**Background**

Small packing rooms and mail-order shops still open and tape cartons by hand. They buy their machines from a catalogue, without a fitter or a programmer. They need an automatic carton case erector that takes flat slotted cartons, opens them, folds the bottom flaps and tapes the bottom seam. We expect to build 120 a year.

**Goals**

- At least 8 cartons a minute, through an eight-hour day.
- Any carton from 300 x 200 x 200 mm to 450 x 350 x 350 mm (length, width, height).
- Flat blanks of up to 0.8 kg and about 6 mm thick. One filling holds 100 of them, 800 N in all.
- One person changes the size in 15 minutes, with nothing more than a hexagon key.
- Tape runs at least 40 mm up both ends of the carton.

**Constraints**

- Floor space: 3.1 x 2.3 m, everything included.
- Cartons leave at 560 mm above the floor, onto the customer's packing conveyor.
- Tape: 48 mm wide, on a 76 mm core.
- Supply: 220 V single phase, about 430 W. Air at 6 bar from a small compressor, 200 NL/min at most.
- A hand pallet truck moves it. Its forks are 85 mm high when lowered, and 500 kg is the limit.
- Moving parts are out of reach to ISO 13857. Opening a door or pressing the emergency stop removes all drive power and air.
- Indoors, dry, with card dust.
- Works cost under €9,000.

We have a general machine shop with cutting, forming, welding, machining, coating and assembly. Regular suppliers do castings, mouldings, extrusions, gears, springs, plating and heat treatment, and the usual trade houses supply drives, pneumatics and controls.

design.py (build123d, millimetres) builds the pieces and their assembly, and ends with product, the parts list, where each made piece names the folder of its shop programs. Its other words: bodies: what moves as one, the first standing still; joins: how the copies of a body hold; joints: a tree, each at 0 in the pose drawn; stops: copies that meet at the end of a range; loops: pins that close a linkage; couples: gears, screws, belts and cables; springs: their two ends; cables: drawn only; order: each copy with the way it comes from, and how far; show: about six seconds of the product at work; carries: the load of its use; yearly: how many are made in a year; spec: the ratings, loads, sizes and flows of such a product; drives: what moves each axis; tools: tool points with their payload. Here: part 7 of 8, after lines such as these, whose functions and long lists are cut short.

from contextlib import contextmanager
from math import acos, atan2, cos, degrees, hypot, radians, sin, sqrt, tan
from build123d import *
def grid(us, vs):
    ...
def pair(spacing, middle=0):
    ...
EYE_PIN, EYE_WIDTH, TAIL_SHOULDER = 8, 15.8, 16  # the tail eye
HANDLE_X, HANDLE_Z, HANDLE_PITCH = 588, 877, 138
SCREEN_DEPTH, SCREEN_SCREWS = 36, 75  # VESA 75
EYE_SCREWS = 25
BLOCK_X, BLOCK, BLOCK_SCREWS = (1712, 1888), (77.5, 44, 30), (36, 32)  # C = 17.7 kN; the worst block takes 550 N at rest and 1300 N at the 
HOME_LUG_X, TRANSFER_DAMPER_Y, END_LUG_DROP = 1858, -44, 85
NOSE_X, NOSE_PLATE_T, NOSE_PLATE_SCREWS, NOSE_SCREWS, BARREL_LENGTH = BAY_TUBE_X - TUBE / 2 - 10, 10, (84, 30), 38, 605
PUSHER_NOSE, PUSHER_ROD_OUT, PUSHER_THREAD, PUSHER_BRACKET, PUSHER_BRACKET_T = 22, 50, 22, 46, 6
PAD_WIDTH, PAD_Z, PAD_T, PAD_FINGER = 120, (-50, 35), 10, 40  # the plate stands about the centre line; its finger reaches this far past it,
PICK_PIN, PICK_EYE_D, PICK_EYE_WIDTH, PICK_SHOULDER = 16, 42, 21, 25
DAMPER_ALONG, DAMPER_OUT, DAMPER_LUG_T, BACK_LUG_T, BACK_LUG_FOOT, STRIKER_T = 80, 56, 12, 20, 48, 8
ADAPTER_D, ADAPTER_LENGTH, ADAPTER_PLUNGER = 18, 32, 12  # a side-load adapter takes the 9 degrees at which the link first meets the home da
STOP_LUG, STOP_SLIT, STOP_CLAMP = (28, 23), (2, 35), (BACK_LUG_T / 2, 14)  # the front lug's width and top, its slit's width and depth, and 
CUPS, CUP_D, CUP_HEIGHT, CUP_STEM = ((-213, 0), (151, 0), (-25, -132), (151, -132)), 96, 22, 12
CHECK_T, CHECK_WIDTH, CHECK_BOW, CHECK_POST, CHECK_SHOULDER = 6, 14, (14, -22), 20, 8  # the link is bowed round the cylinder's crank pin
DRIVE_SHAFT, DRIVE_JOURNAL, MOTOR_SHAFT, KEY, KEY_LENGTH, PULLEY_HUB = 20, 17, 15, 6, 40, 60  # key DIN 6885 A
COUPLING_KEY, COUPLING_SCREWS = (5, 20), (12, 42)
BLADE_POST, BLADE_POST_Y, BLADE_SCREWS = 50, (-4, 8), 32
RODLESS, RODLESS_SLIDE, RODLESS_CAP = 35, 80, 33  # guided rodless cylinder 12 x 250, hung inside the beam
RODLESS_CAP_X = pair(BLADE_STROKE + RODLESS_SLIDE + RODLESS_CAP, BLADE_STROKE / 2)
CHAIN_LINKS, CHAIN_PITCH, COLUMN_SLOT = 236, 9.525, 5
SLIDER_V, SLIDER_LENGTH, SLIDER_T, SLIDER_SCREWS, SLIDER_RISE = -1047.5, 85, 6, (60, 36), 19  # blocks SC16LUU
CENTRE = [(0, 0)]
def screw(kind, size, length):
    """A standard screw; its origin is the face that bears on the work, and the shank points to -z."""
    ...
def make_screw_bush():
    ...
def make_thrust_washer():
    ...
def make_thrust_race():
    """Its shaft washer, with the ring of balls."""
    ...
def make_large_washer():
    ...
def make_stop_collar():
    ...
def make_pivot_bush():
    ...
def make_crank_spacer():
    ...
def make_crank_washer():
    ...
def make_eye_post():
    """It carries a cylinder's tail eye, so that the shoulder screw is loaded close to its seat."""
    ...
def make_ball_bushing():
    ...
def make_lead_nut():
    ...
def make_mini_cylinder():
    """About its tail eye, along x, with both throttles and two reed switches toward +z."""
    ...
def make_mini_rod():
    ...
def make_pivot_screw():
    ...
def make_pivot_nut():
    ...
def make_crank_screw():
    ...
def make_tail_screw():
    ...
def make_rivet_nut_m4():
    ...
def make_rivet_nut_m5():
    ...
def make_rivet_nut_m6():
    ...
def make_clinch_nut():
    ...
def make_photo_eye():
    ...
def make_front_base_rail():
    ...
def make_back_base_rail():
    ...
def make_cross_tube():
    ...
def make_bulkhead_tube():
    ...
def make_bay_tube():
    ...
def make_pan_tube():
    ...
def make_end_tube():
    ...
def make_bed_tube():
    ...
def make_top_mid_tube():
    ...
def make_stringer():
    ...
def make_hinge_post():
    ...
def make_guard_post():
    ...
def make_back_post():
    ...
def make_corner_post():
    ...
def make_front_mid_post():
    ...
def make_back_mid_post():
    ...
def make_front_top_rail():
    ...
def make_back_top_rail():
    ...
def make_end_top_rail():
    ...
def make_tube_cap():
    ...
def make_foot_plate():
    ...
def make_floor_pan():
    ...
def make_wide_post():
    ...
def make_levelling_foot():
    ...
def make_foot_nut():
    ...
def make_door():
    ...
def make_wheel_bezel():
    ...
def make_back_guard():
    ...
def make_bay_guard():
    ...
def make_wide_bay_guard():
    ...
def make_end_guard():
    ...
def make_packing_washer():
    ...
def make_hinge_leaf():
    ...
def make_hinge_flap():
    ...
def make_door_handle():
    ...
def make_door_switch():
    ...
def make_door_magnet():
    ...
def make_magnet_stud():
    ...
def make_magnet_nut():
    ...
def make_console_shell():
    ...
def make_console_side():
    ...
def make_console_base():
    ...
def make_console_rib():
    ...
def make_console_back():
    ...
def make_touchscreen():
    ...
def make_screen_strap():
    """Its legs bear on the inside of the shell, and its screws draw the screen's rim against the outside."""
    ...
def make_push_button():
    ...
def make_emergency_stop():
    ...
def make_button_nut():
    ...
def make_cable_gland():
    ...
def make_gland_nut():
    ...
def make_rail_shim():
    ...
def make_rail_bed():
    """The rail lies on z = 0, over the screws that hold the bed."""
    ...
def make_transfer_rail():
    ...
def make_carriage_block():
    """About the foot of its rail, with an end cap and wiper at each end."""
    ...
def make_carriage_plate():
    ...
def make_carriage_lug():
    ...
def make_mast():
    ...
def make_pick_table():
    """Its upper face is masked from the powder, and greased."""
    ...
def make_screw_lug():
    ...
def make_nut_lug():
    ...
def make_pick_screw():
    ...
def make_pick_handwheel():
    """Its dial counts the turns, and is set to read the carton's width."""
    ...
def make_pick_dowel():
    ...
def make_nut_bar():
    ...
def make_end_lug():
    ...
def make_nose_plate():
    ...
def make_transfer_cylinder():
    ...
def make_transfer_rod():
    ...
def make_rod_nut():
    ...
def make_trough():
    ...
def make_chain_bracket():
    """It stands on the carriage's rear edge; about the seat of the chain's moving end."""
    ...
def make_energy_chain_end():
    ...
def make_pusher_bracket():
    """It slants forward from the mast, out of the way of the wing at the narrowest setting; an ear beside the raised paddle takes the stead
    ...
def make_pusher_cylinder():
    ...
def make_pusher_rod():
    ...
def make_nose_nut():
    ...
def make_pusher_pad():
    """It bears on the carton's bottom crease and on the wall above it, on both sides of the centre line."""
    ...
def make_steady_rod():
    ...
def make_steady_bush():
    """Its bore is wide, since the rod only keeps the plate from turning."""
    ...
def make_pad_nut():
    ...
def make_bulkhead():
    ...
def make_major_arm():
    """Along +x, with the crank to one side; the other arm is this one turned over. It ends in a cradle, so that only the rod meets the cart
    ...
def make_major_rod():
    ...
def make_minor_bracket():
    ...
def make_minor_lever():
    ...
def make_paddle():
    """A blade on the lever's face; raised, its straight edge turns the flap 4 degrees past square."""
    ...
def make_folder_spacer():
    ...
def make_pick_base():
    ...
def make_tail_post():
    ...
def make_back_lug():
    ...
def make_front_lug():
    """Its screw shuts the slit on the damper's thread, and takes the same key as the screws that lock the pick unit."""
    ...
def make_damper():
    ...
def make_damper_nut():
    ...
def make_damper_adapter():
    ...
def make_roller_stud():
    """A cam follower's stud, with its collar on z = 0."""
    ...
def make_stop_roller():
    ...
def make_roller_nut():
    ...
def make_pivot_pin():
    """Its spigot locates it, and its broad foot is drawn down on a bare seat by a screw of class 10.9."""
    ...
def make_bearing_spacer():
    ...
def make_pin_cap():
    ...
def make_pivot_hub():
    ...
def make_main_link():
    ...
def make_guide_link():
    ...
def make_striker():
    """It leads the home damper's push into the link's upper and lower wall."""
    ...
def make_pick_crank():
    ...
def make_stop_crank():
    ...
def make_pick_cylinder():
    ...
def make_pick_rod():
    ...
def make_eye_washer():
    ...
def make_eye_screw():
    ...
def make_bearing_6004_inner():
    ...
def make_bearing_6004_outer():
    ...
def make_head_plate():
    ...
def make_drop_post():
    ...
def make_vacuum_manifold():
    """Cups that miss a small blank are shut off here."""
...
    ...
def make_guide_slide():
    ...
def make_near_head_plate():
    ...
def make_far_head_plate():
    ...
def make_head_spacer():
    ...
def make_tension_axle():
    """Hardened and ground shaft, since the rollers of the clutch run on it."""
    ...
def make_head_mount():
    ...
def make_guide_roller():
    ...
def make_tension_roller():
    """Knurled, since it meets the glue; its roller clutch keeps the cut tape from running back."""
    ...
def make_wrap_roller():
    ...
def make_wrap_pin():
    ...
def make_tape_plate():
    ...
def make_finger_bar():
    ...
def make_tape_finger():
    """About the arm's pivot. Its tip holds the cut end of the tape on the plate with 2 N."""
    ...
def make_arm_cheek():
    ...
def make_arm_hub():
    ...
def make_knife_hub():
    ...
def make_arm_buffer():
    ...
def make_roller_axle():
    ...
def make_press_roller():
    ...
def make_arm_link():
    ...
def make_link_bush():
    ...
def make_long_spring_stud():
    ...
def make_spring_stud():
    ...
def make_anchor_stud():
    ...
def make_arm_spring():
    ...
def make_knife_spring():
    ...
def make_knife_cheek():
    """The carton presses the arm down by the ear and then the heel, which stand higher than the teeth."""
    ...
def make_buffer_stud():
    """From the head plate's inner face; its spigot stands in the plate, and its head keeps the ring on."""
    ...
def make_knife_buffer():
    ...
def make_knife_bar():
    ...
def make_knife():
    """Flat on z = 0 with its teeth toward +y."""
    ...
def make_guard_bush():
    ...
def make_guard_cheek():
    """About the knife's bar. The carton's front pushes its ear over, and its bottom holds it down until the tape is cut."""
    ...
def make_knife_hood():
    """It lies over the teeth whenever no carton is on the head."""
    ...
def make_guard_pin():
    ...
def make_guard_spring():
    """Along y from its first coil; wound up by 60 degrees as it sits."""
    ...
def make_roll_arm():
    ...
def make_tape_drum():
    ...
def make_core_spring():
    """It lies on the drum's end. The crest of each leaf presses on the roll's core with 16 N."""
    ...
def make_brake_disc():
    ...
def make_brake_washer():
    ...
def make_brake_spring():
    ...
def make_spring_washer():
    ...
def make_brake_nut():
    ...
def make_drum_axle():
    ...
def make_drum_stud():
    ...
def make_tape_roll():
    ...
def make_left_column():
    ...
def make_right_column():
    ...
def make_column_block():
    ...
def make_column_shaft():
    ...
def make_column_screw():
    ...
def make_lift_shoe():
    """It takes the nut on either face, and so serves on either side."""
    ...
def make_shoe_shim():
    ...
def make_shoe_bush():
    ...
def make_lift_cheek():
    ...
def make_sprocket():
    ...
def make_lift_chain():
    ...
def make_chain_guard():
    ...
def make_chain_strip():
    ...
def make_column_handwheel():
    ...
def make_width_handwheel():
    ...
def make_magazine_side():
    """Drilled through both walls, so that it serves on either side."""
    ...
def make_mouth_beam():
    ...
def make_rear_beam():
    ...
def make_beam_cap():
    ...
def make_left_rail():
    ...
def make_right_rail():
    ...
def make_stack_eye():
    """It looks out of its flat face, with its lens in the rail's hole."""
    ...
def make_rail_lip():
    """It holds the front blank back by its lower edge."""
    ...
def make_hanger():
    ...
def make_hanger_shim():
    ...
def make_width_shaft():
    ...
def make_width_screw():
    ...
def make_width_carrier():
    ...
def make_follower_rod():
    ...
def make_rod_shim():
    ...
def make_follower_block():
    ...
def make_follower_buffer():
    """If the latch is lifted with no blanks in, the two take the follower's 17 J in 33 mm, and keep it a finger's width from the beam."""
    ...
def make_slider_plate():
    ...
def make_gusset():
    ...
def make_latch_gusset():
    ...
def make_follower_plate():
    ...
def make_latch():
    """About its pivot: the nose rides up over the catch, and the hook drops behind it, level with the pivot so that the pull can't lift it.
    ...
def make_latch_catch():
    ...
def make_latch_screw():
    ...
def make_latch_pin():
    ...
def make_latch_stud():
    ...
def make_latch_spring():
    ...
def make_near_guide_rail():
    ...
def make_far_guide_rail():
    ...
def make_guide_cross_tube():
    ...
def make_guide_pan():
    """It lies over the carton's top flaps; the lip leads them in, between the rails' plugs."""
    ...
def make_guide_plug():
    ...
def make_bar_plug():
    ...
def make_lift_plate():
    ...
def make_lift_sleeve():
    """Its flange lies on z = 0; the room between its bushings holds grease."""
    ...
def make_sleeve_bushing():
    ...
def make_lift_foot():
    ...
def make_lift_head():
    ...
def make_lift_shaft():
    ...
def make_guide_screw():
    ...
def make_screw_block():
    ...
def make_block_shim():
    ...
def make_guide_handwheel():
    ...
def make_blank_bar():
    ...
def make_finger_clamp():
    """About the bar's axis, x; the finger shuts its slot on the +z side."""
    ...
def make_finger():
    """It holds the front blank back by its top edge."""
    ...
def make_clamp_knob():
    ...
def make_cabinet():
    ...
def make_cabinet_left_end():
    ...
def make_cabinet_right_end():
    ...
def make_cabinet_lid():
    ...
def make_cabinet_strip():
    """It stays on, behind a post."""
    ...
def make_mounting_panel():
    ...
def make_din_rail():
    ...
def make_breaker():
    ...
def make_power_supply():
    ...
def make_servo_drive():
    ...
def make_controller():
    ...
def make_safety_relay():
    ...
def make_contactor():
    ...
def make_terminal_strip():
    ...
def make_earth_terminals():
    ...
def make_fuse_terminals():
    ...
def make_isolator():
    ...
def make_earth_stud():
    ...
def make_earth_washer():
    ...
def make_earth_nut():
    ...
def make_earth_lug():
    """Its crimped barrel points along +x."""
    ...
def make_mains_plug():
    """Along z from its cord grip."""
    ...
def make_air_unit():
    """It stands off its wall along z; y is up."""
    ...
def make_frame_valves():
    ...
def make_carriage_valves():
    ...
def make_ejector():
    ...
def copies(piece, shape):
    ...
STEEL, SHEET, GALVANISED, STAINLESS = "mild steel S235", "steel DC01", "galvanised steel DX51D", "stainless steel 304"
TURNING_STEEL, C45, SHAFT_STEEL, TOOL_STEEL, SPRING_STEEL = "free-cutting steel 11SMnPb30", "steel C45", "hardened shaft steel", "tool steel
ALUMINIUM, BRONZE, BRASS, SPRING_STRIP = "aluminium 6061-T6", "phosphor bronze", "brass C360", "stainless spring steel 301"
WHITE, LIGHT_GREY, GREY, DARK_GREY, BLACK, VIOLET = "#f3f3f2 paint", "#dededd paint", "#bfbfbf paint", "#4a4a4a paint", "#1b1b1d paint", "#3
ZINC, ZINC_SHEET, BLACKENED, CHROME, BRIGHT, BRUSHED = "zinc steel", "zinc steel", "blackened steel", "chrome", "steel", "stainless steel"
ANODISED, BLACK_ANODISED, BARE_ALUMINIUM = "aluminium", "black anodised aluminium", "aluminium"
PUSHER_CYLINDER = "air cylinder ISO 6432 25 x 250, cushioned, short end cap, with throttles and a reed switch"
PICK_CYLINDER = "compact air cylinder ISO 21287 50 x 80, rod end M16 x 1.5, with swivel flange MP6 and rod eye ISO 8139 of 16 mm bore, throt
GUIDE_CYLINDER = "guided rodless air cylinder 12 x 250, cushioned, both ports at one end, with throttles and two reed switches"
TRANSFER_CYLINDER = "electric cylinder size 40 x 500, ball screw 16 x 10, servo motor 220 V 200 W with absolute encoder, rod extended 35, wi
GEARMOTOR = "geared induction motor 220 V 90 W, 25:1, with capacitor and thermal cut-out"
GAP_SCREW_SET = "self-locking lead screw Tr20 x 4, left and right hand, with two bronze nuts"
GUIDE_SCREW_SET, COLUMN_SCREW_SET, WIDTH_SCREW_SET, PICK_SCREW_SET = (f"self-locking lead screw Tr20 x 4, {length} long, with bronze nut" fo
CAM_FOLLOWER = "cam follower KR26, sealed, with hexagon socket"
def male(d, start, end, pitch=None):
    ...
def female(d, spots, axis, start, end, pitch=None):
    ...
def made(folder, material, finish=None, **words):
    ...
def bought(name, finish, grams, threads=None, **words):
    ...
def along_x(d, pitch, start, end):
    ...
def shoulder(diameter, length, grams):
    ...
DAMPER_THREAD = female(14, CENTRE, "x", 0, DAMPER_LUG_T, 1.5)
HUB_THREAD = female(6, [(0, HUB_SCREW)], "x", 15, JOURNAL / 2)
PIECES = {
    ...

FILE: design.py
    "Door handle": bought("bow handle 138 mm, PA6, M6 inserts", "black plastic", 70, female(6, grid([0], pair(HANDLE_PITCH)), "y", 0, -14)),
    "Door switch": bought("magnetic safety door switch with holding magnet, 24 V, 2 NC", "red plastic", 60),
    "Door magnet": bought("coded actuator magnet for a safety door switch", "red plastic", 40),
    "Magnet stud": {"bought": "STUD M4x30"},
    "Magnet nut": {"bought": "ISO10511 M4", "finish": ZINC},
    "Console shell": made("console_shell", SHEET, WHITE),
    "Console side": made("console_side", SHEET, WHITE),
    "Console base": made("console_base", STEEL, WHITE),
    "Console rib": made("console_rib", STEEL, WHITE),
    "Console back": made("console_back", SHEET, WHITE),
    "Touchscreen": bought("10 inch touch panel 24 V 8 W", "#141414 plastic", 900, female(4, grid(pair(SCREEN_SCREWS), [0]), "z", -SCREEN_DEPTH, 9 - SCREEN_DEPTH)),
    "Screen strap": made("screen_strap", GALVANISED, ZINC_SHEET),
    "Stop button": bought("push button 22 mm, red, 1 NC, 24 V", "#d81e2c plastic", 45, male(22, 0, -16, 1)),
    "Reset button": bought("lit push button 22 mm, yellow, 2 NO, 24 V", "#f2d51b plastic", 45, male(22, 0, -16, 1)),
    "Start button": bought("lit push button 22 mm, green, 1 NO, 24 V", "#17c24a plastic", 45, male(22, 0, -16, 1)),
    "Emergency stop": bought("emergency stop button 22 mm, latching, 2 NC, 24 V", "#c4121f plastic", 60, male(22, 0, -16, 1)),
    "Button nut": bought("ring nut M22 x 1", "black plastic", 3, female(22, CENTRE, "z", 0, 6, 1)),
    "Cable gland": {"bought": "GLAND M16", "finish": "grey plastic"},
    "Gland nut": bought("lock nut M16 x 1.5 for a cable gland", "grey plastic", 2, female(16, CENTRE, "z", 0, 5, 1.5)),
    "Rail shim": made("rail_shim", GALVANISED, ZINC_SHEET),
    "Rail bed": made("rail_bed", ALUMINIUM, BARE_ALUMINIUM),
    "Transfer rail": bought("profile rail size 20, 780 long, hardened and ground", "steel", 1720),
    "Carriage block": bought("ball runner block size 20, narrow and high, no preload, C 17.7 kN, with wipers", "steel", 300, female(5, grid(pair(BLOCK_SCREWS[0]), pair(BLOCK_SCREWS[1])), "z", BLOCK[2], BLOCK[2] - 7)),
    "Carriage plate": made("carriage_plate", STEEL, WHITE),
    "Carriage lug": made("carriage_lug", STEEL, WHITE),
    "Mast": made("mast", STEEL, WHITE),
    "Pick table": made("pick_table", STEEL, WHITE),
    "Screw lug": made("screw_lug", STEEL, WHITE),
    "Nut lug": made("nut_lug", STEEL, VIOLET),
    "Pick screw": bought(PICK_SCREW_SET, "steel", 440),
    "Pick nut": bought(PICK_SCREW_SET, "bronze", 150),
    "Pick handwheel": bought("disc handwheel 80 mm with handle and gravity position indicator, bore 15", "black plastic", 260, HUB_THREAD),
    "Pick dowel": {"bought": "ISO2338 10x20"},
    "Nut bar": made("nut_bar", STEEL, ZINC),
    "End lug": made("end_lug", STEEL, WHITE, threads=DAMPER_THREAD),
    "Nose plate": made("nose_plate", STEEL, ZINC, threads=female(14, [(TRANSFER_DAMPER_Y, 0)], "x", 0, NOSE_PLATE_T, 1.5)),
    "Transfer cylinder": bought(TRANSFER_CYLINDER, "aluminium", 4200, female(6, grid(pair(NOSE_SCREWS), pair(NOSE_SCREWS)), "x", 0, -16)),
    "Transfer rod": bought(TRANSFER_CYLINDER, "chrome", 1100, [{"male": True, "d": 12, "pitch": 1.25, "from": [-9, 0, 0], "to": [24, 0, 0]}]),
    "Rod nut": {"bought": "ISO4035 M12x1.25"},
    "Trough": made("trough", GALVANISED, ZINC_SHEET),
    "Chain bracket": made("chain_bracket", STEEL, WHITE),
    "Energy chain end": bought("energy chain 24 x 36, radius 63, 470 long: each of its two end brackets, with half of the links", "black plastic", 130),
    "Pusher bracket": made("pusher_bracket", STEEL, WHITE),
    "Pusher cylinder": bought(PUSHER_CYLINDER, "aluminium", 520, along_x(PUSHER_NOSE, 1.5, 0, -PUSHER_THREAD)),
    "Pusher rod": bought(PUSHER_CYLINDER, "chrome", 230, along_x(10, 1.25, PUSHER_THREAD - PUSHER_ROD_OUT, -PUSHER_ROD_OUT)),
    "Nose nut": bought("nose nut M22 x 1.5 of an ISO 6432 cylinder", "zinc steel", 40, female(PUSHER_NOSE, CENTRE, "z", 0, 11, 1.5)),
    "Pusher pad": made("pusher_pad", STAINLESS, BRUSHED, threads=female(10, CENTRE, "x", 0, PAD_T, 1.25)),
    "Steady rod": made("steady_rod", STAINLESS, BRUSHED),
    "Steady bush": made("steady_bush", BRONZE),
    "Pad nut": {"bought": "ISO4035 M10x1.25", "finish": ZINC},
    "Bulkhead": made("bulkhead", STEEL, WHITE),
    "Major arm": made("major_arm", STAINLESS, BRUSHED),
    "Major rod": made("major_rod", STAINLESS, BRUSHED),
    "Minor bracket": made("minor_bracket", STEEL, ZINC),
    "Minor lever": made("minor_lever", STAINLESS, BRUSHED),
    "Paddle": made("paddle", STAINLESS, BRUSHED),
    "Folder spacer": made("folder_spacer", TURNING_STEEL, ZINC),
    "Pick base": made("pick_base", STEEL, VIOLET),
    "Tail post": made("tail_post", STEEL, VIOLET),
    "Back lug": made("back_lug", STEEL, VIOLET, threads=female(14, CENTRE, "x", 0, BACK_LUG_T, 1.5)),
    "Front lug": made("front_lug", STEEL, VIOLET, threads=female(14, CENTRE, "x", 0, BACK_LUG_T, 1.5) + female(8, [STOP_CLAMP], "y", STOP_SLIT[0] / 2, STOP_LUG[0] / 2)),
    "Damper": bought("shock absorber M14 x 1.5, 12 mm stroke, 20 J, with end stop", "blackened steel", 80, male(14, 8, 76, 1.5)),
    "Damper nut": {"bought": "ISO4035 M14x1.5"},
    "Damper adapter": bought("side-load adapter M14 x 1.5 for a shock absorber, to 25 degrees", "blackened steel", 35, female(14, CENTRE, "z", ADAPTER_LENGTH, ADAPTER_PLUNGER + 6, 1.5)),
    "Roller stud": bought(CAM_FOLLOWER, "steel", 28, male(10, -11, -23, 1)),
    "Stop roller": bought(CAM_FOLLOWER, "steel", 34),
    "Roller nut": {"bought": "ISO4035 M10x1", "finish": ZINC},
    "Pivot pin": made("pivot_pin", C45, BLACKENED),
    "Bearing spacer": made("bearing_spacer", TURNING_STEEL, BRIGHT),
    "Pin cap": made("pin_cap", TURNING_STEEL, VIOLET),
    "Pivot hub": made("pivot_hub", STEEL, VIOLET),
    "Main link": made("main_link", STEEL, VIOLET),
    "Guide link": made("guide_link", STEEL, VIOLET),
    "Striker": made("striker", STEEL, VIOLET),
    "Pick crank": made("pick_crank", STEEL, VIOLET),
    "Stop crank": made("stop_crank", STEEL, VIOLET),
    "Pick cylinder": bought(PICK_CYLINDER, VIOLET, 1100),
    "Pick rod": bought(PICK_CYLINDER, "chrome", 520),
    "Eye washer": made("eye_washer", BRASS),
    "Eye screw": shoulder(PICK_PIN, PICK_SHOULDER, 93),
    "Bearing 6004 inner": {"bought": "BEARING 6004"},
    "Bearing 6004 outer": {"bought": "BEARING 6004"},
    "Head plate": made("head_plate", STEEL, VIOLET),
    "Drop post": made("drop_post", STEEL, VIOLET),
    "Vacuum manifold": bought("push-in manifold for 6 mm tube, one to four, with a cock on each outlet", "black plastic", 45),
    "Head stub": made("head_stub", STEEL, VIOLET),
    "Head flange": made("head_flange", STEEL, VIOLET),
    "Cup plate": made("cup_plate", ALUMINIUM, ANODISED),
    "Suction cup": bought("flat suction cup 96 mm, NBR, on a hollow M12 stem", "#0e1024 plastic", 95, male(CUP_STEM, 0, -24)),
    "Cup nut": {"bought": "ISO4035 M12"},
    "Wing bracket": made("wing_bracket", STEEL, VIOLET),
    "Wing lever": made("wing_lever", STAINLESS, BRUSHED),
    "Wing post": made("wing_post", STAINLESS, BRUSHED),
    "Wing": made("wing", ALUMINIUM, ANODISED),
    "Check link": made("check_link", STAINLESS),
    "Check bush": bought("flanged plain bush 8 x 10 x 7.5, steel lined with PTFE", ZINC, 2.6),
    "Check post": made("check_post", STEEL, VIOLET),
    "Check crank": made("check_crank", STEEL, VIOLET),
    "Check screw": shoulder(EYE_PIN, CHECK_SHOULDER, 10),
    "Bed": made("bed", STEEL, WHITE),
    "Plough": made("plough", STEEL, ZINC),
    "Eye spacer": bought("spacer 3.2 x 7 x 12, PA6", "white plastic", 0.5),
    "Bed foot": made("bed_foot", STEEL, WHITE),
    "Gap plate": made("gap_plate", STEEL, WHITE),
    "Gap shim": made("gap_shim", GALVANISED, ZINC_SHEET),
    "Gap shaft": made("gap_shaft", SHAFT_STEEL, CHROME),
    "Gap screw": bought(GAP_SCREW_SET, "steel", 1650),
    "Gap handwheel": bought("disc handwheel 132 mm with handle, bore 15", "black plastic", 380, HUB_THREAD),
    "Belt carrier": made("belt_carrier", ALUMINIUM, ANODISED),
    "Near belt beam": made("near_belt_beam", STEEL, WHITE),
    "Far belt beam": made("far_belt_beam", STEEL, WHITE),
    "Near belt cover": made("near_belt_cover", SHEET, WHITE),
    "Far belt cover": made("far_belt_cover", SHEET, WHITE),
    "Cover post": made("cover_post", ALUMINIUM, BARE_ALUMINIUM),
    "Beam rib": made("beam_rib", STEEL, WHITE),
    "Idler plate": made("idler_plate", STEEL, ZINC),
    "Tension block": made("tension_block", STEEL, ZINC),
    "Idler pulley": made("idler_pulley", ALUMINIUM, BARE_ALUMINIUM),
    "Idler axle": made("idler_axle", C45, BLACKENED),
    "Drive pulley": made("drive_pulley", ALUMINIUM, BARE_ALUMINIUM),
    "Drive shaft": made("drive_shaft", C45, BLACKENED),
    "Drive key": bought("parallel key DIN 6885 A 6 x 6 x 40", "steel", 11),
    "Coupling key": bought("parallel key DIN 6885 A 5 x 5 x 20", "steel", 4),
    "Lower bearing plate": made("lower_bearing_plate", ALUMINIUM, ANODISED),
    "Upper bearing plate": made("upper_bearing_plate", ALUMINIUM, ANODISED),
    "Motor pillar": made("motor_pillar", TURNING_STEEL, ZINC),
    "Gearmotor": bought(GEARMOTOR, "grey paint", 4300),
    "Gearmotor shaft": bought(GEARMOTOR, "steel", 80),
    "Coupling": bought("jaw coupling 40 x 54, keyed bores 15", "aluminium", 150, female(6, grid([0], COUPLING_SCREWS), "x", 20, MOTOR_SHAFT / 2 + 2.3)),
    "Side belt": bought("endless grip belt 108 x 2875, rubber on fabric", "#6e1119 rubber", 1300, material="rubber"),
    "Bearing 6203 inner": {"bought": "BEARING 6203"},
    "Bearing 6203 outer": {"bought": "BEARING 6203"},
    "Bearing 6003 inner": {"bought": "BEARING 6003"},
    "Bearing 6003 outer": {"bought": "BEARING 6003"},
    "Bearing 6204 inner": {"bought": "BEARING 6204"},
    "Bearing 6204 outer": {"bought": "BEARING 6204"},
    "Side guide": made("side_guide", STAINLESS, BRUSHED),
    "Blade post": made("blade_post", ALUMINIUM, BARE_ALUMINIUM),
    "Guide cylinder": bought(GUIDE_CYLINDER, "aluminium", 680, [thread for side in (-1, 1) for thread in female(5, grid(RODLESS_CAP_X, [RODLESS / 2]), "z", side * RODLESS / 2, side * (RODLESS / 2 - 11))]),
    "Guide slide": bought(GUIDE_CYLINDER, "steel", 120, female(5, grid(pair(BLADE_SCREWS), [0]), "y", 0, 10)),
    "Near head plate": made("near_head_plate", STEEL, ZINC),
    "Far head plate": made("far_head_plate", STEEL, ZINC),
    "Head spacer": made("head_spacer", TURNING_STEEL, ZINC),
    "Tension axle": made("tension_axle", SHAFT_STEEL, CHROME),
    "Head mount": made("head_mount", ALUMINIUM, BARE_ALUMINIUM),
    "Guide roller": made("guide_roller", ALUMINIUM, BARE_ALUMINIUM),
    "Tension roller": bought("knurled one-way tension roller 24 x 92, with roller clutch for a 12 mm pin", "aluminium", 95),
    "Wrap roller": made("wrap_roller", ALUMINIUM, BARE_ALUMINIUM),
    "Wrap pin": {"bought": "ISO2338 8x65"},
    "Tape plate": made("tape_plate", STAINLESS, BRUSHED),
    "Finger bar": made("finger_bar", STAINLESS, BRUSHED),
    "Tape finger": made("tape_finger", SPRING_STRIP, BRUSHED, flexible=True),
    "Arm cheek": made("arm_cheek", STEEL, BLACKENED),
    "Arm hub": made("arm_hub", BRASS),
    "Knife hub": made("knife_hub", BRASS),
    "Arm buffer": bought("buffer sleeve 22 x 12 x 92, polyurethane rubber, 90 Shore A", "#c8641e rubber", 29, material="rubber"),
    "Roller axle": made("roller_axle", TURNING_STEEL, ZINC),
    "Press roller": bought("rubber roller 40 x 54, bore 10", "black rubber", 80),
    "Arm link": made("arm_link", STEEL, ZINC),
    "Link bush": made("link_bush", BRASS),
    "Long spring stud": made("long_spring_stud", TURNING_STEEL, ZINC),
    "Spring stud": made("spring_stud", TURNING_STEEL, ZINC),
    "Anchor stud": made("anchor_stud", TURNING_STEEL, ZINC),
    "Arm spring": made("arm_spring", SPRING_STEEL, BLACKENED),
    "Knife spring": made("knife_spring", SPRING_STEEL, BLACKENED),
    "Knife cheek": made("knife_cheek", STEEL, BLACKENED),
    "Buffer stud": made("buffer_stud", TURNING_STEEL, ZINC),
    "Knife buffer": bought("buffer ring 22 x 12 x 10, polyurethane rubber, 90 Shore A", "#c8641e rubber", 3, material="rubber"),
    "Knife bar": made("knife_bar", STEEL, ZINC),
    "Knife": made("knife", TOOL_STEEL, BRIGHT),
    "Guard bush": made("guard_bush", BRASS),
    "Guard cheek": made("guard_cheek", STAINLESS, BRUSHED),
    "Knife hood": made("knife_hood", STAINLESS, BRUSHED),
    "Guard pin": {"bought": "ISO2338 4x8"},
    "Guard spring": bought("torsion spring, wire 0.7, bore 9, 7 coils, 11 N mm a radian", "stainless steel", 0.8, flexible=True),
    "Roll arm": made("roll_arm", STEEL, BLACK),
    "Tape drum": made("tape_drum", ALUMINIUM, BARE_ALUMINIUM),
    "Core spring": made("core_spring", SPRING_STRIP, BRUSHED, flexible=True),
    "Brake disc": bought("friction washer 50 x 12.2 x 2, fibre", "black plastic", 6),
    "Brake washer": {"bought": "ISO7089 M12", "finish": ZINC},
    "Brake spring": made("brake_spring", SPRING_STEEL, BLACKENED),
    "Spring washer": bought("large washer ISO 7093 6.4 x 18 x 1.6", ZINC, 2.8),
    "Brake nut": {"bought": "ISO7040 M6", "finish": ZINC},
    "Drum axle": made("drum_axle", TURNING_STEEL, ZINC),
    "Drum stud": {"bought": "ROD M6x35", "finish": ZINC},
    "Tape roll": bought("packing tape 48 mm on a 76.2 mm card core", "#e0b31c plastic", 950),
    "Left column": made("left_column", STEEL, WHITE),
    "Right column": made("right_column", STEEL, WHITE),
    "Column block": made("column_block", ALUMINIUM, ANODISED),
    "Column shaft": made("column_shaft", SHAFT_STEEL, CHROME),
    "Column screw": bought(COLUMN_SCREW_SET, "steel", 930),
    "Lift shoe": made("lift_shoe", ALUMINIUM, ANODISED),
    "Shoe shim": made("shoe_shim", GALVANISED, ZINC_SHEET),
    "Shoe bush": bought("compact linear ball bushing KH2540, 25 x 35 x 40, sealed", "steel", 66),
    "Lift cheek": made("lift_cheek", STEEL, WHITE),
    "Sprocket": bought("sprocket 06B, 13 teeth, bore 15", "blackened steel", 110, HUB_THREAD),
    "Lift chain": bought(f"roller chain 06B, {CHAIN_LINKS} links", "blackened steel", 900),
    "Chain guard": made("chain_guard", SHEET, WHITE),
    "Chain strip": bought("self-adhesive wear strip 50 x 6, PE-UHMW, cut to 980 and tapered", "black plastic", 270),
    "Column handwheel": bought("disc handwheel 100 mm with handle, bore 15, chromed", "chrome", 520, HUB_THREAD),
    "Width handwheel": bought("disc handwheel 80 mm with handle, bore 15, chromed", "chrome", 380, HUB_THREAD),
    "Magazine side": made("magazine_side", STEEL, WHITE),
    "Mouth beam": made("mouth_beam", STEEL, WHITE),
    "Rear beam": made("rear_beam", STEEL, WHITE),
    "Beam cap": made("beam_cap", STEEL, WHITE),
    "Left rail": made("left_rail", STAINLESS, BRUSHED),
    "Right rail": made("right_rail", STAINLESS, BRUSHED),
    "Stack eye": bought("flat photoelectric sensor 24 V PNP, front sensing, 0 to 30 mm, 33 x 20 x 11", "black plastic", 20, female(3, grid(pair(EYE_SCREWS), [0]), "z", 0, 11)),
    "Rail lip": made("rail_lip", STAINLESS, BRUSHED),
    "Hanger": made("hanger", STEEL, WHITE),
    "Hanger shim": made("hanger_shim", GALVANISED, ZINC_SHEET),
    "Width shaft": made("width_shaft", SHAFT_STEEL, CHROME),
    "Width screw": bought(WIDTH_SCREW_SET, "steel", 2000),
    "Width carrier": made("width_carrier", STAINLESS, BRUSHED),
    "Follower rod": made("follower_rod", SHAFT_STEEL, CHROME),
    "Rod shim": made("rod_shim", GALVANISED, ZINC_SHEET),
    "Follower block": bought("long linear ball bushing block SC16LUU", "aluminium", 400, female(5, grid(pair(SLIDER_SCREWS[0]), pair(SLIDER_SCREWS[1])), "z", SLIDER_RISE, SLIDER_RISE - 12)),
    "Follower buffer": bought("buffer 15.5 x 32 x 50, cellular polyurethane foam", "black rubber", 17, material="foam"),
    "Slider plate": made("slider_plate", STEEL, WHITE),
    "Gusset": made("gusset", STEEL, WHITE),
    "Latch gusset": made("latch_gusset", STEEL, WHITE),
    "Follower plate": made("follower_plate", STEEL, LIGHT_GREY),
    "Latch": made("latch", STEEL, ZINC),
    "Latch catch": made("latch_catch", STEEL, WHITE),
    "Latch screw": bought("flat head shoulder screw DIN 923 M6 x 6, with locking patch", "zinc steel", 7, male(6, 0, -9)),
    "Latch pin": {"bought": "ISO2338 4x12"},
    "Latch stud": made("latch_stud", TURNING_STEEL, ZINC),
    "Latch spring": made("latch_spring", SPRING_STEEL, BLACKENED),
    "Near guide rail": made("near_guide_rail", STEEL, WHITE),
    "Far guide rail": made("far_guide_rail", STEEL, DARK_GREY),
    "Guide cross tube": made("guide_cross_tube", STEEL, WHITE),
    "Guide pan": made("guide_pan", SHEET, WHITE),
    "Guide plug": bought("square tube plug 30 x 30", "white plastic", 5),
    "Bar plug": bought("square tube plug 25 x 25", "white plastic", 4),
    "Lift plate": made("lift_plate", STEEL, WHITE),
    "Lift sleeve": made("lift_sleeve", ALUMINIUM, ANODISED),
    "Sleeve bushing": made("sleeve_bushing", BRONZE),
    "Lift foot": made("lift_foot", ALUMINIUM, ANODISED),
    "Lift head": made("lift_head", ALUMINIUM, ANODISED),
    "Lift shaft": made("lift_shaft", SHAFT_STEEL, CHROME),
    "Guide screw": bought(GUIDE_SCREW_SET, "steel", 1400),
    "Screw block": made("screw_block", ALUMINIUM, WHITE),
    "Block shim": made("block_shim", GALVANISED, ZINC_SHEET),
    "Guide handwheel": bought("disc handwheel 122 mm with handle, bore 15", "black plastic", 300, HUB_THREAD),
    "Blank bar": made("blank_bar", STEEL, WHITE),
    "Finger clamp": made("finger_clamp", ALUMINIUM, BLACK_ANODISED),
    "Bright finger clamp": made("finger_clamp", ALUMINIUM, ANODISED),
    "Finger": made("finger", STAINLESS, BRUSHED),
    "Clamp knob": bought("star knob 32 with M6 x 20 screw", "black plastic", 18, male(6, 0, 20)),
    "Bright clamp knob": bought("star knob 32 with M6 x 20 screw, stainless", "stainless steel", 45, male(6, 0, 20)),
    "Cabinet": made("cabinet", SHEET, GREY),
    "Cabinet left end": made("cabinet_left_end", SHEET, GREY),
    "Cabinet right end": made("cabinet_right_end", SHEET, GREY),
    "Cabinet lid": made("cabinet_lid", SHEET, GREY),
    "Cabinet strip": made("cabinet_strip", SHEET, GREY),
    "Mounting panel": made("mounting_panel", GALVANISED, ZINC_SHEET),
    "DIN rail": bought("top-hat rail 35 x 7.5 x 590, EN 60715", "zinc steel", 190),
    "Breaker": bought("circuit breaker 2-pole C6, 230 V, clip-on", "white plastic", 220),
    "Power supply": bought("power supply 230 V to 24 V 5 A 120 W, clip-on", "aluminium", 600),
    "Servo drive": bought("servo drive 230 V 200 W, 1.6 A (5 A peak), with safe torque off and RS-485, clip-on", "dark grey plastic", 850),
    "Controller": bought("PLC 24 V 8 W, 32 inputs, 16 transistor outputs, clip-on", "dark grey plastic", 650),
    "Safety relay": bought("safety relay 24 V 2 W, two channels, monitored manual reset with feedback loop, 3 NO and a signal contact, clip-on", "yellow plastic", 190),
    "Contactor": bought("contactor 9 A, coil 24 V, with mirror contact and overload relay 0.63 to 1 A, clip-on", "grey plastic", 480),
    "Terminal strip": bought("32 double terminal blocks 2.5 mm2, clip-on", "grey plastic", 300),
    "Earth terminals": bought("10 earth terminal blocks 4 mm2, two clamps each, clip-on", "#8fb82a plastic", 190),
    "Fuse terminals": bought("2 fuse terminal blocks 4 mm2 with a bridge, each with a fuse 5 x 20 F 2 A, clip-on", "black plastic", 35),
    "Isolator": bought("lockable main switch 20 A 230 V, 22 mm mounting", "red plastic", 130, male(22, 0, -16, 1)),
    "Earth stud": {"bought": "ISO4017 M6x20", "finish": "brass"},
    "Earth washer": bought("toothed lock washer DIN 6798 A 6.4", "zinc steel", 0.4),
    "Earth nut": {"bought": "ISO4032 M6", "finish": "brass"},
    "Earth lug": bought("ring cable lug DIN 46234 M6, 2.5 mm2, tinned copper", "steel", 1.5),
    "Mains plug": bought("mains plug 16 A 230 V, 2 poles and earth, IEC 60309", "blue plastic", 110),
    "Air unit": bought("air service unit G1/4: lockable valve, filter-regulator with gauge, 24 V soft-start and dump valve", "grey paint", 900),
    "Frame valves": bought("valve island G1/8, 24 V 2 W: five 5/2 valves, silencers, ten sensor inputs, multipole plug", "dark grey plastic", 900),
    "Carriage valves": bought("valve island G1/8, 24 V 2 W: five 5/2 valves, silencers, ten sensor inputs, multipole plug", "dark grey plastic", 900),
    "Ejector": bought("vacuum ejector 60 NL/min with filter, silencer and 24 V vacuum switch", "black plastic", 210),
    "Black button screw M8x16": {"bought": "ISO7380 M8x16", "finish": BLACKENED},
    "Button screw M4x6": {"bought": "ISO7380 M4x6", "finish": ZINC},
    "Button screw M4x8": {"bought": "ISO7380 M4x8", "finish": ZINC},
    "Button screw M4x10": {"bought": "ISO7380 M4x10", "finish": ZINC},
    "Button screw M5x8": {"bought": "ISO7380 M5x8", "finish": ZINC},
    "Button screw M5x10": {"bought": "ISO7380 M5x10", "finish": ZINC},
    "Button screw M5x12": {"bought": "ISO7380 M5x12", "finish": ZINC},
    "Button screw M5x16": {"bought": "ISO7380 M5x16", "finish": ZINC},
    "Button screw M5x20": {"bought": "ISO7380 M5x20", "finish": ZINC},
    "Button screw M5x25": {"bought": "ISO7380 M5x25", "finish": ZINC},
    "Button screw M5x30": {"bought": "ISO7380 M5x30", "finish": ZINC},
    "Button screw M5x35": {"bought": "ISO7380 M5x35", "finish": ZINC},
    "Button screw M5x40": {"bought": "ISO7380 M5x40", "finish": ZINC},
    "Button screw M6x10": {"bought": "ISO7380 M6x10", "finish": ZINC},
    "Button screw M6x12": {"bought": "ISO7380 M6x12", "finish": ZINC},
    "Button screw M6x16": {"bought": "ISO7380 M6x16", "finish": ZINC},
    "Button screw M6x20": {"bought": "ISO7380 M6x20", "finish": ZINC},
    "Button screw M6x25": {"bought": "ISO7380 M6x25", "finish": ZINC},
    "Button screw M6x40": {"bought": "ISO7380 M6x40", "finish": ZINC},
    "Button screw M8x16": {"bought": "ISO7380 M8x16", "finish": ZINC},
    "Button screw M8x20": {"bought": "ISO7380 M8x20", "finish": ZINC},
    "Cap screw M3x25": {"bought": "ISO4762 M3x25", "finish": ZINC},
    "Cap screw M4x25": {"bought": "ISO4762 M4x25", "finish": ZINC},
    "Cap screw M4x30": {"bought": "ISO4762 M4x30", "finish": ZINC},
    "Cap screw M4x40": {"bought": "ISO4762 M4x40", "finish": ZINC},
    "Cap screw M5x16": {"bought": "ISO4762 M5x16", "finish": ZINC},
    "Cap screw M5x20": {"bought": "ISO4762 M5x20", "finish": ZINC},
    "Cap screw M5x30": {"bought": "ISO4762 M5x30", "finish": ZINC},
    "Cap screw M6x10": {"bought": "ISO4762 M6x10", "finish": ZINC},
    "Cap screw M6x16": {"bought": "ISO4762 M6x16", "finish": ZINC},
    "Cap screw M6x20": {"bought": "ISO4762 M6x20", "finish": ZINC},
    "Cap screw M6x25": {"bought": "ISO4762 M6x25", "finish": ZINC},
    "Cap screw M6x35": {"bought": "ISO4762 M6x35", "finish": ZINC},
    "Cap screw M6x45": {"bought": "ISO4762 M6x45", "finish": ZINC},
    "Cap screw M6x75": {"bought": "ISO4762 M6x75", "finish": ZINC},
    "Cap screw M8x16": {"bought": "ISO4762 M8x16", "finish": ZINC},
    "Cap screw M8x20": {"bought": "ISO4762 M8x20", "finish": ZINC},
    "Cap screw M8x25": {"bought": "ISO4762 M8x25", "finish": ZINC},
    "Cap screw M8x30": {"bought": "ISO4762 M8x30", "finish": ZINC},
    "Cap screw M8x80": {"bought": "ISO4762 M8x80", "finish": ZINC},
    "Countersunk screw M3x10": {"bought": "ISO10642 M3x10", "finish": ZINC},
    "Countersunk screw M4x12": {"bought": "ISO10642 M4x12", "finish": ZINC},
    "Countersunk screw M5x12": {"bought": "ISO10642 M5x12", "finish": ZINC},
    "Countersunk screw M5x16": {"bought": "ISO10642 M5x16", "finish": ZINC},
    "Countersunk screw M6x16": {"bought": "ISO10642 M6x16", "finish": ZINC},
    "Countersunk screw M6x20": {"bought": "ISO10642 M6x20", "finish": ZINC},
    "Countersunk screw M6x25": {"bought": "ISO10642 M6x25", "finish": ZINC},
    "Countersunk screw M8x30": {"bought": "ISO10642 M8x30", "finish": ZINC},
    "Countersunk screw M10x25": {"bought": "ISO10642 M10x25", "finish": ZINC},
    "Hexagon bolt M6x12": {"bought": "ISO4017 M6x12", "finish": ZINC},
    "Hexagon bolt M8x55": {"bought": "ISO4017 M8x55", "finish": ZINC},
    "Set screw M6x8": {"bought": "ISO4026 M6x8", "finish": BLACKENED},
    "Set screw M6x10": {"bought": "ISO4026 M6x10", "finish": BLACKENED},
    "Set screw M6x12": {"bought": "ISO4026 M6x12", "finish": BLACKENED},
    "Set screw M6x20": {"bought": "ISO4026 M6x20", "finish": BLACKENED},
}

if __name__ == "__main__":
    assembly = Compound(children=[
        *copies("Screw bush", make_screw_bush()),  # Screw bush
        *copies("Thrust washer", make_thrust_washer()),  # Thrust washer
        *copies("Thrust race", make_thrust_race()),  # Thrust race
        *copies("Large washer", make_large_washer()),  # Large washer
        *copies("Stop collar", make_stop_collar()),  # Stop collar
        *copies("Pivot bush", make_pivot_bush()),  # Pivot bush
        *copies("Crank spacer", make_crank_spacer()),  # Crank spacer
        *copies("Crank washer", make_crank_washer()),  # Crank washer
        *copies("Eye post", make_eye_post()),  # Eye post
        *copies("Ball bushing", make_ball_bushing()),  # Ball bushing
        *copies("Gap nut", make_lead_nut()),  # Gap nut
        *copies("Guide nut", make_lead_nut()),  # Guide nut
        *copies("Column nut", make_lead_nut()),  # Column nut
        *copies("Width nut", make_lead_nut()),  # Width nut
        *copies("Mini cylinder", make_mini_cylinder()),  # Mini cylinder
        *copies("Mini rod", make_mini_rod()),  # Mini rod
        *copies("Pivot screw", make_pivot_screw()),  # Pivot screw
        *copies("Pivot nut", make_pivot_nut()),  # Pivot nut
        *copies("Crank screw", make_crank_screw()),  # Crank screw
        *copies("Tail screw", make_tail_screw()),  # Tail screw
        *copies("Rivet nut M4", make_rivet_nut_m4()),  # Rivet nut M4
        *copies("Rivet nut M5", make_rivet_nut_m5()),  # Rivet nut M5
        *copies("Rivet nut M6", make_rivet_nut_m6()),  # Rivet nut M6
        *copies("Clinch nut M5", make_clinch_nut()),  # Clinch nut M5
        *copies("Photo eye", make_photo_eye()),  # Photo eye

        *copies("Front base rail", make_front_base_rail()),  # Front base rail
        *copies("Back base rail", make_back_base_rail()),  # Back base rail
        *copies("Cross tube", make_cross_tube()),  # Cross tube
        *copies("Bulkhead tube", make_bulkhead_tube()),  # Bulkhead tube
        *copies("Bay tube", make_bay_tube()),  # Bay tube
        *copies("Pan tube", make_pan_tube()),  # Pan tube
        *copies("End tube", make_end_tube()),  # End tube
        *copies("Bed tube", make_bed_tube()),  # Bed tube
        *copies("Top mid tube", make_top_mid_tube()),  # Top mid tube
        *copies("Stringer", make_stringer()),  # Stringer
        *copies("Hinge post", make_hinge_post()),  # Hinge post
        *copies("Guard post", make_guard_post()),  # Guard post
        *copies("Back post", make_back_post()),  # Back post
        *copies("Corner post", make_corner_post()),  # Corner post
        *copies("Front mid post", make_front_mid_post()),  # Front mid post
        *copies("Back mid post", make_back_mid_post()),  # Back mid post
        *copies("Front top rail", make_front_top_rail()),  # Front top rail
        *copies("Back top rail", make_back_top_rail()),  # Back top rail
        *copies("End top rail", make_end_top_rail()),  # End top rail
        *copies("Tube cap", make_tube_cap()),  # Tube cap
        *copies("Foot plate", make_foot_plate()),  # Foot plate
        *copies("Floor pan", make_floor_pan()),  # Floor pan
        *copies("Wide post", make_wide_post()),  # Wide post
        *copies("Levelling foot", make_levelling_foot()),  # Levelling foot
        *copies("Nut M16", make_foot_nut()),  # Nut M16
        *copies("Door", make_door()),  # Door
        *copies("Wheel bezel", make_wheel_bezel()),  # Wheel bezel
        *copies("Back guard", make_back_guard()),  # Back guard
        *copies("Bay guard", make_bay_guard()),  # Bay guard
        *copies("Wide bay guard", make_wide_bay_guard()),  # Wide bay guard
        *copies("End guard", make_end_guard()),  # End guard
        *copies("Packing washer", make_packing_washer()),  # Packing washer
        *copies("Hinge leaf", make_hinge_leaf()),  # Hinge leaf
        *copies("Hinge flap", make_hinge_flap()),  # Hinge flap
        *copies("Door handle", make_door_handle()),  # Door handle
        *copies("Door switch", make_door_switch()),  # Door switch
        *copies("Door magnet", make_door_magnet()),  # Door magnet
        *copies("Magnet stud", make_magnet_stud()),  # Magnet stud
        *copies("Magnet nut", make_magnet_nut()),  # Magnet nut
        *copies("Console shell", make_console_shell()),  # Console shell
        *copies("Console side", make_console_side()),  # Console side
        *copies("Console base", make_console_base()),  # Console base
        *copies("Console rib", make_console_rib()),  # Console rib
        *copies("Console back", make_console_back()),  # Console back
        *copies("Touchscreen", make_touchscreen()),  # Touchscreen
        *copies("Screen strap", make_screen_strap()),  # Screen strap
        *copies("Stop button", make_push_button()),  # Stop button
        *copies("Reset button", make_push_button()),  # Reset button
        *copies("Start button", make_push_button()),  # Start button
        *copies("Emergency stop", make_emergency_stop()),  # Emergency stop
        *copies("Button nut", make_button_nut()),  # Button nut
        *copies("Cable gland", make_cable_gland()),  # Cable gland
        *copies("Gland nut", make_gland_nut()),  # Gland nut
        *copies("Rail shim", make_rail_shim()),  # Rail shim
        *copies("Rail bed", make_rail_bed()),  # Rail bed
        *copies("Transfer rail", make_transfer_rail()),  # Transfer rail
        *copies("Carriage block", make_carriage_block()),  # Carriage block
        *copies("Carriage plate", make_carriage_plate()),  # Carriage plate
        *copies("Carriage lug", make_carriage_lug()),  # Carriage lug
        *copies("Mast", make_mast()),  # Mast
        *copies("Pick table", make_pick_table()),  # Pick table
        *copies("Screw lug", make_screw_lug()),  # Screw lug
        *copies("Nut lug", make_nut_lug()),  # Nut lug
        *copies("Pick screw", make_pick_screw()),  # Pick screw
        *copies("Pick nut", make_lead_nut()),  # Pick nut
        *copies("Pick handwheel", make_pick_handwheel()),  # Pick handwheel
        *copies("Pick dowel", make_pick_dowel()),  # Pick dowel
        *copies("Nut bar", make_nut_bar()),  # Nut bar
        *copies("End lug", make_end_lug()),  # End lug
        *copies("Nose plate", make_nose_plate()),  # Nose plate
        *copies("Transfer cylinder", make_transfer_cylinder()),  # Transfer cylinder
        *copies("Transfer rod", make_transfer_rod()),  # Transfer rod
        *copies("Rod nut", make_rod_nut()),  # Rod nut
        *copies("Trough", make_trough()),  # Trough
        *copies("Chain bracket", make_chain_bracket()),  # Chain bracket
        *copies("Energy chain end", make_energy_chain_end()),  # Energy chain end
        *copies("Pusher bracket", make_pusher_bracket()),  # Pusher bracket
        *copies("Pusher cylinder", make_pusher_cylinder()),  # Pusher cylinder
        *copies("Pusher rod", make_pusher_rod()),  # Pusher rod
        *copies("Nose nut", make_nose_nut()),  # Nose nut
        *copies("Pusher pad", make_pusher_pad()),  # Pusher pad
        *copies("Steady rod", make_steady_rod()),  # Steady rod
        *copies("Steady bush", make_steady_bush()),  # Steady bush
        *copies("Pad nut", make_pad_nut()),  # Pad nut
        *copies("Bulkhead", make_bulkhead()),  # Bulkhead
        *copies("Major arm", make_major_arm()),  # Major arm
        *copies("Major rod", make_major_rod()),  # Major rod
        *copies("Minor bracket", make_minor_bracket()),  # Minor bracket
        *copies("Minor lever", make_minor_lever()),  # Minor lever
        *copies("Paddle", make_paddle()),  # Paddle
        *copies("Folder spacer", make_folder_spacer()),  # Folder spacer
        *copies("Pick base", make_pick_base()),  # Pick base
        *copies("Tail post", make_tail_post()),  # Tail post
        *copies("Back lug", make_back_lug()),  # Back lug
        *copies("Front lug", make_front_lug()),  # Front lug
        *copies("Damper", make_damper()),  # Damper
        *copies("Damper nut", make_damper_nut()),  # Damper nut
        *copies("Damper adapter", make_damper_adapter()),  # Damper adapter
        *copies("Roller stud", make_roller_stud()),  # Roller stud
        *copies("Stop roller", make_stop_roller()),  # Stop roller
        *copies("Roller nut", make_roller_nut()),  # Roller nut
        *copies("Pivot pin", make_pivot_pin()),  # Pivot pin
        *copies("Bearing spacer", make_bearing_spacer()),  # Bearing spacer
        *copies("Pin cap", make_pin_cap()),  # Pin cap
        *copies("Pivot hub", make_pivot_hub()),  # Pivot hub
        *copies("Main link", make_main_link()),  # Main link
        *copies("Guide link", make_guide_link()),  # Guide link
        *copies("Striker", make_striker()),  # Striker
        *copies("Pick crank", make_pick_crank()),  # Pick crank
        *copies("Stop crank", make_stop_crank()),  # Stop crank
        *copies("Pick cylinder", make_pick_cylinder()),  # Pick cylinder
        *copies("Pick rod", make_pick_rod()),  # Pick rod
        *copies("Eye washer", make_eye_washer()),  # Eye washer
        *copies("Eye screw", make_eye_screw()),  # Eye screw
        *copies("Bearing 6004 inner", make_bearing_6004_inner()),  # Bearing 6004 inner
        *copies("Bearing 6004 outer", make_bearing_6004_outer()),  # Bearing 6004 outer
        *copies("Head plate", make_head_plate()),  # Head plate
        *copies("Drop post", make_drop_post()),  # Drop post
        *copies("Vacuum manifold", make_vacuum_manifold()),  # Vacuum manifold
        *copies("Head stub", make_head_stub()),  # Head stub
        *copies("Head flange", make_head_flange()),  # Head flange
        *copies("Cup plate", make_cup_plate()),  # Cup plate
        *copies("Suction cup", make_suction_cup()),  # Suction cup
        *copies("Cup nut", make_cup_nut()),  # Cup nut
        *copies("Wing bracket", make_wing_bracket()),  # Wing bracket
        *copies("Wing lever", make_wing_lever()),  # Wing lever
        *copies("Wing post", make_wing_post()),  # Wing post
        *copies("Wing", make_wing()),  # Wing
        *copies("Check link", make_check_link()),  # Check link
        *copies("Check bush", make_check_bush()),  # Check bush
        *copies("Check post", make_check_post()),  # Check post
        *copies("Check crank", make_check_crank()),  # Check crank
        *copies("Check screw", make_check_screw()),  # Check screw
        *copies("Bed", make_bed()),  # Bed
        *copies("Plough", make_plough()),  # Plough
        *copies("Eye spacer", make_eye_spacer()),  # Eye spacer
        *copies("Bed foot", make_bed_foot()),  # Bed foot
        *copies("Gap plate", make_gap_plate()),  # Gap plate
        *copies("Gap shim", make_gap_shim()),  # Gap shim
        *copies("Gap shaft", make_gap_shaft()),  # Gap shaft
        *copies("Gap screw", make_gap_screw()),  # Gap screw
        *copies("Gap handwheel", make_gap_handwheel()),  # Gap handwheel
        *copies("Belt carrier", make_belt_carrier()),  # Belt carrier
        *copies("Near belt beam", make_near_belt_beam()),  # Near belt beam
        *copies("Far belt beam", make_far_belt_beam()),  # Far belt beam
        *copies("Near belt cover", make_near_belt_cover()),  # Near belt cover
        *copies("Far belt cover", make_far_belt_cover()),  # Far belt cover
        *copies("Cover post", make_cover_post()),  # Cover post
        *copies("Beam rib", make_beam_rib()),  # Beam rib
        *copies("Idler plate", make_idler_plate()),  # Idler plate
        *copies("Tension block", make_tension_block()),  # Tension block
        *copies("Idler pulley", make_idler_pulley()),  # Idler pulley
        *copies("Idler axle", make_idler_axle()),  # Idler axle
        *copies("Drive pulley", make_drive_pulley()),  # Drive pulley
        *copies("Drive shaft", make_drive_shaft()),  # Drive shaft
        *copies("Drive key", make_drive_key()),  # Drive key
        *copies("Coupling key", make_coupling_key()),  # Coupling key
        *copies("Lower bearing plate", make_lower_bearing_plate()),  # Lower bearing plate
        *copies("Upper bearing plate", make_upper_bearing_plate()),  # Upper bearing plate
        *copies("Motor pillar", make_motor_pillar()),  # Motor pillar
        *copies("Gearmotor", make_gearmotor()),  # Gearmotor
        *copies("Gearmotor shaft", make_gearmotor_shaft()),  # Gearmotor shaft
        *copies("Coupling", make_coupling()),  # Coupling
        *copies("Side belt", make_side_belt()),  # Side belt
        *copies("Bearing 6203 inner", make_bearing_6203_inner()),  # Bearing 6203 inner
        *copies("Bearing 6203 outer", make_bearing_6203_outer()),  # Bearing 6203 outer
        *copies("Bearing 6003 inner", make_bearing_6003_inner()),  # Bearing 6003 inner
        *copies("Bearing 6003 outer", make_bearing_6003_outer()),  # Bearing 6003 outer
        *copies("Bearing 6204 inner", make_bearing_6204_inner()),  # Bearing 6204 inner
        *copies("Bearing 6204 outer", make_bearing_6204_outer()),  # Bearing 6204 outer
        *copies("Side guide", make_side_guide()),  # Side guide
        *copies("Blade post", make_blade_post()),  # Blade post
        *copies("Guide cylinder", make_guide_cylinder()),  # Guide cylinder
        *copies("Guide slide", make_guide_slide()),  # Guide slide
        *copies("Near head plate", make_near_head_plate()),  # Near head plate
        *copies("Far head plate", make_far_head_plate()),  # Far head plate
        *copies("Head spacer", make_head_spacer()),  # Head spacer
        *copies("Tension axle", make_tension_axle()),  # Tension axle
        *copies("Head mount", make_head_mount()),  # Head mount
        *copies("Guide roller", make_guide_roller()),  # Guide roller
        *copies("Tension roller", make_tension_roller()),  # Tension roller
        *copies("Wrap roller", make_wrap_roller()),  # Wrap roller
        *copies("Wrap pin", make_wrap_pin()),  # Wrap pin
        *copies("Tape plate", make_tape_plate()),  # Tape plate
        *copies("Finger bar", make_finger_bar()),  # Finger bar
        *copies("Tape finger", make_tape_finger()),  # Tape finger
        *copies("Arm cheek", make_arm_cheek()),  # Arm cheek
        *copies("Arm hub", make_arm_hub()),  # Arm hub
        *copies("Knife hub", make_knife_hub()),  # Knife hub
        *copies("Arm buffer", make_arm_buffer()),  # Arm buffer
        *copies("Roller axle", make_roller_axle()),  # Roller axle
        *copies("Press roller", make_press_roller()),  # Press roller
        *copies("Arm link", make_arm_link()),  # Arm link
        *copies("Link bush", make_link_bush()),  # Link bush
        *copies("Long spring stud", make_long_spring_stud()),  # Long spring stud
        *copies("Spring stud", make_spring_stud()),  # Spring stud
        *copies("Anchor stud", make_anchor_stud()),  # Anchor stud
        *copies("Arm spring", make_arm_spring()),  # Arm spring
        *copies("Knife spring", make_knife_spring()),  # Knife spring
        *copies("Knife cheek", make_knife_cheek()),  # Knife cheek
        *copies("Buffer stud", make_buffer_stud()),  # Buffer stud
        *copies("Knife buffer", make_knife_buffer()),  # Knife buffer
        *copies("Knife bar", make_knife_bar()),  # Knife bar
        *copies("Knife", make_knife()),  # Knife
        *copies("Guard bush", make_guard_bush()),  # Guard bush
        *copies("Guard cheek", make_guard_cheek()),  # Guard cheek
        *copies("Knife hood", make_knife_hood()),  # Knife hood
        *copies("Guard pin", make_guard_pin()),  # Guard pin
        *copies("Guard spring", make_guard_spring()),  # Guard spring
        *copies("Roll arm", make_roll_arm()),  # Roll arm
        *copies("Tape drum", make_tape_drum()),  # Tape drum
        *copies("Core spring", make_core_spring()),  # Core spring
        *copies("Brake disc", make_brake_disc()),  # Brake disc
        *copies("Brake washer", make_brake_washer()),  # Brake washer
        *copies("Brake spring", make_brake_spring()),  # Brake spring
        *copies("Spring washer", make_spring_washer()),  # Spring washer
        *copies("Brake nut", make_brake_nut()),  # Brake nut
        *copies("Drum axle", make_drum_axle()),  # Drum axle
        *copies("Drum stud", make_drum_stud()),  # Drum stud
        *copies("Tape roll", make_tape_roll()),  # Tape roll
        *copies("Left column", make_left_column()),  # Left column
        *copies("Right column", make_right_column()),  # Right column
        *copies("Column block", make_column_block()),  # Column block
        *copies("Column shaft", make_column_shaft()),  # Column shaft
        *copies("Column screw", make_column_screw()),  # Column screw
        *copies("Lift shoe", make_lift_shoe()),  # Lift shoe
        *copies("Shoe shim", make_shoe_shim()),  # Shoe shim
        *copies("Shoe bush", make_shoe_bush()),  # Shoe bush
        *copies("Lift cheek", make_lift_cheek()),  # Lift cheek
        *copies("Sprocket", make_sprocket()),  # Sprocket
        *copies("Lift chain", make_lift_chain()),  # Lift chain
        *copies("Chain guard", make_chain_guard()),  # Chain guard
        *copies("Chain strip", make_chain_strip()),  # Chain strip
        *copies("Column handwheel", make_column_handwheel()),  # Column handwheel
        *copies("Width handwheel", make_width_handwheel()),  # Width handwheel
        *copies("Magazine side", make_magazine_side()),  # Magazine side
        *copies("Mouth beam", make_mouth_beam()),  # Mouth beam
        *copies("Rear beam", make_rear_beam()),  # Rear beam
        *copies("Beam cap", make_beam_cap()),  # Beam cap
        *copies("Left rail", make_left_rail()),  # Left rail
        *copies("Right rail", make_right_rail()),  # Right rail
        *copies("Stack eye", make_stack_eye()),  # Stack eye
        *copies("Rail lip", make_rail_lip()),  # Rail lip
        *copies("Hanger", make_hanger()),  # Hanger
        *copies("Hanger shim", make_hanger_shim()),  # Hanger shim
        *copies("Width shaft", make_width_shaft()),  # Width shaft
        *copies("Width screw", make_width_screw()),  # Width screw
        *copies("Width carrier", make_width_carrier()),  # Width carrier
        *copies("Follower rod", make_follower_rod()),  # Follower rod
        *copies("Rod shim", make_rod_shim()),  # Rod shim
        *copies("Follower block", make_follower_block()),  # Follower block
        *copies("Follower buffer", make_follower_buffer()),  # Follower buffer
        *copies("Slider plate", make_slider_plate()),  # Slider plate
        *copies("Gusset", make_gusset()),  # Gusset
        *copies("Latch gusset", make_latch_gusset()),  # Latch gusset
        *copies("Follower plate", make_follower_plate()),  # Follower plate
        *copies("Latch", make_latch()),  # Latch
        *copies("Latch catch", make_latch_catch()),  # Latch catch
        *copies("Latch screw", make_latch_screw()),  # Latch screw
        *copies("Latch pin", make_latch_pin()),  # Latch pin
        *copies("Latch stud", make_latch_stud()),  # Latch stud
        *copies("Latch spring", make_latch_spring()),  # Latch spring
        *copies("Near guide rail", make_near_guide_rail()),  # Near guide rail
        *copies("Far guide rail", make_far_guide_rail()),  # Far guide rail
        *copies("Guide cross tube", make_guide_cross_tube()),  # Guide cross tube
        *copies("Guide pan", make_guide_pan()),  # Guide pan
        *copies("Guide plug", make_guide_plug()),  # Guide plug
        *copies("Bar plug", make_bar_plug()),  # Bar plug
        *copies("Lift plate", make_lift_plate()),  # Lift plate
        *copies("Lift sleeve", make_lift_sleeve()),  # Lift sleeve
        *copies("Sleeve bushing", make_sleeve_bushing()),  # Sleeve bushing
        *copies("Lift foot", make_lift_foot()),  # Lift foot
        *copies("Lift head", make_lift_head()),  # Lift head
        *copies("Lift shaft", make_lift_shaft()),  # Lift shaft
        *copies("Guide screw", make_guide_screw()),  # Guide screw
        *copies("Screw block", make_screw_block()),  # Screw block
        *copies("Block shim", make_block_shim()),  # Block shim
        *copies("Guide handwheel", make_guide_handwheel()),  # Guide handwheel
        *copies("Blank bar", make_blank_bar()),  # Blank bar
        *copies("Finger clamp", make_finger_clamp()),  # Finger clamp
        *copies("Bright finger clamp", make_finger_clamp()),  # Bright finger clamp
        *copies("Finger", make_finger()),  # Finger
        *copies("Clamp knob", make_clamp_knob()),  # Clamp knob
        *copies("Bright clamp knob", make_clamp_knob()),  # Bright clamp knob
        *copies("Cabinet", make_cabinet()),  # Cabinet
        *copies("Cabinet left end", make_cabinet_left_end()),  # Cabinet left end
        *copies("Cabinet right end", make_cabinet_right_end()),  # Cabinet right end
        *copies("Cabinet lid", make_cabinet_lid()),  # Cabinet lid
        *copies("Cabinet strip", make_cabinet_strip()),  # Cabinet strip
        *copies("Mounting panel", make_mounting_panel()),  # Mounting panel
        *copies("DIN rail", make_din_rail()),  # DIN rail
        *copies("Breaker", make_breaker()),  # Breaker
        *copies("Power supply", make_power_supply()),  # Power supply
        *copies("Servo drive", make_servo_drive()),  # Servo drive
        *copies("Controller", make_controller()),  # Controller
        *copies("Safety relay", make_safety_relay()),  # Safety relay
        *copies("Contactor", make_contactor()),  # Contactor
        *copies("Terminal strip", make_terminal_strip()),  # Terminal strip
        *copies("Earth terminals", make_earth_terminals()),  # Earth terminals
        *copies("Fuse terminals", make_fuse_terminals()),  # Fuse terminals
        *copies("Isolator", make_isolator()),  # Isolator
        *copies("Earth stud", make_earth_stud()),  # Earth stud
        *copies("Earth washer", make_earth_washer()),  # Earth washer
        *copies("Earth nut", make_earth_nut()),  # Earth nut
        *copies("Earth lug", make_earth_lug()),  # Earth lug
        *copies("Mains plug", make_mains_plug()),  # Mains plug
        *copies("Air unit", make_air_unit()),  # Air unit
        *copies("Frame valves", make_frame_valves()),  # Frame valves
        *copies("Carriage valves", make_carriage_valves()),  # Carriage valves
        *copies("Ejector", make_ejector()),  # Ejector
        *copies("Black button screw M8x16", screw("Button screw", 8, 16)),  # Black button screw M8x16
        *copies("Button screw M4x6", screw("Button screw", 4, 6)),  # Button screw M4x6
        *copies("Button screw M4x8", screw("Button screw", 4, 8)),  # Button screw M4x8
        *copies("Button screw M4x10", screw("Button screw", 4, 10)),  # Button screw M4x10
        *copies("Button screw M5x8", screw("Button screw", 5, 8)),  # Button screw M5x8
        *copies("Button screw M5x10", screw("Button screw", 5, 10)),  # Button screw M5x10
        *copies("Button screw M5x12", screw("Button screw", 5, 12)),  # Button screw M5x12
        *copies("Button screw M5x16", screw("Button screw", 5, 16)),  # Button screw M5x16
        *copies("Button screw M5x20", screw("Button screw", 5, 20)),  # Button screw M5x20
        *copies("Button screw M5x25", screw("Button screw", 5, 25)),  # Button screw M5x25
        *copies("Button screw M5x30", screw("Button screw", 5, 30)),  # Button screw M5x30
        *copies("Button screw M5x35", screw("Button screw", 5, 35)),  # Button screw M5x35
        *copies("Button screw M5x40", screw("Button screw", 5, 40)),  # Button screw M5x40
        *copies("Button screw M6x10", screw("Button screw", 6, 10)),  # Button screw M6x10
        *copies("Button screw M6x12", screw("Button screw", 6, 12)),  # Button screw M6x12
        *copies("Button screw M6x16", screw("Button screw", 6, 16)),  # Button screw M6x16
        *copies("Button screw M6x20", screw("Button screw", 6, 20)),  # Button screw M6x20
        *copies("Button screw M6x25", screw("Button screw", 6, 25)),  # Button screw M6x25
        *copies("Button screw M6x40", screw("Button screw", 6, 40)),  # Button screw M6x40
        *copies("Button screw M8x16", screw("Button screw", 8, 16)),  # Button screw M8x16
        *copies("Button screw M8x20", screw("Button screw", 8, 20)),  # Button screw M8x20
        *copies("Cap screw M3x25", screw("Cap screw", 3, 25)),  # Cap screw M3x25
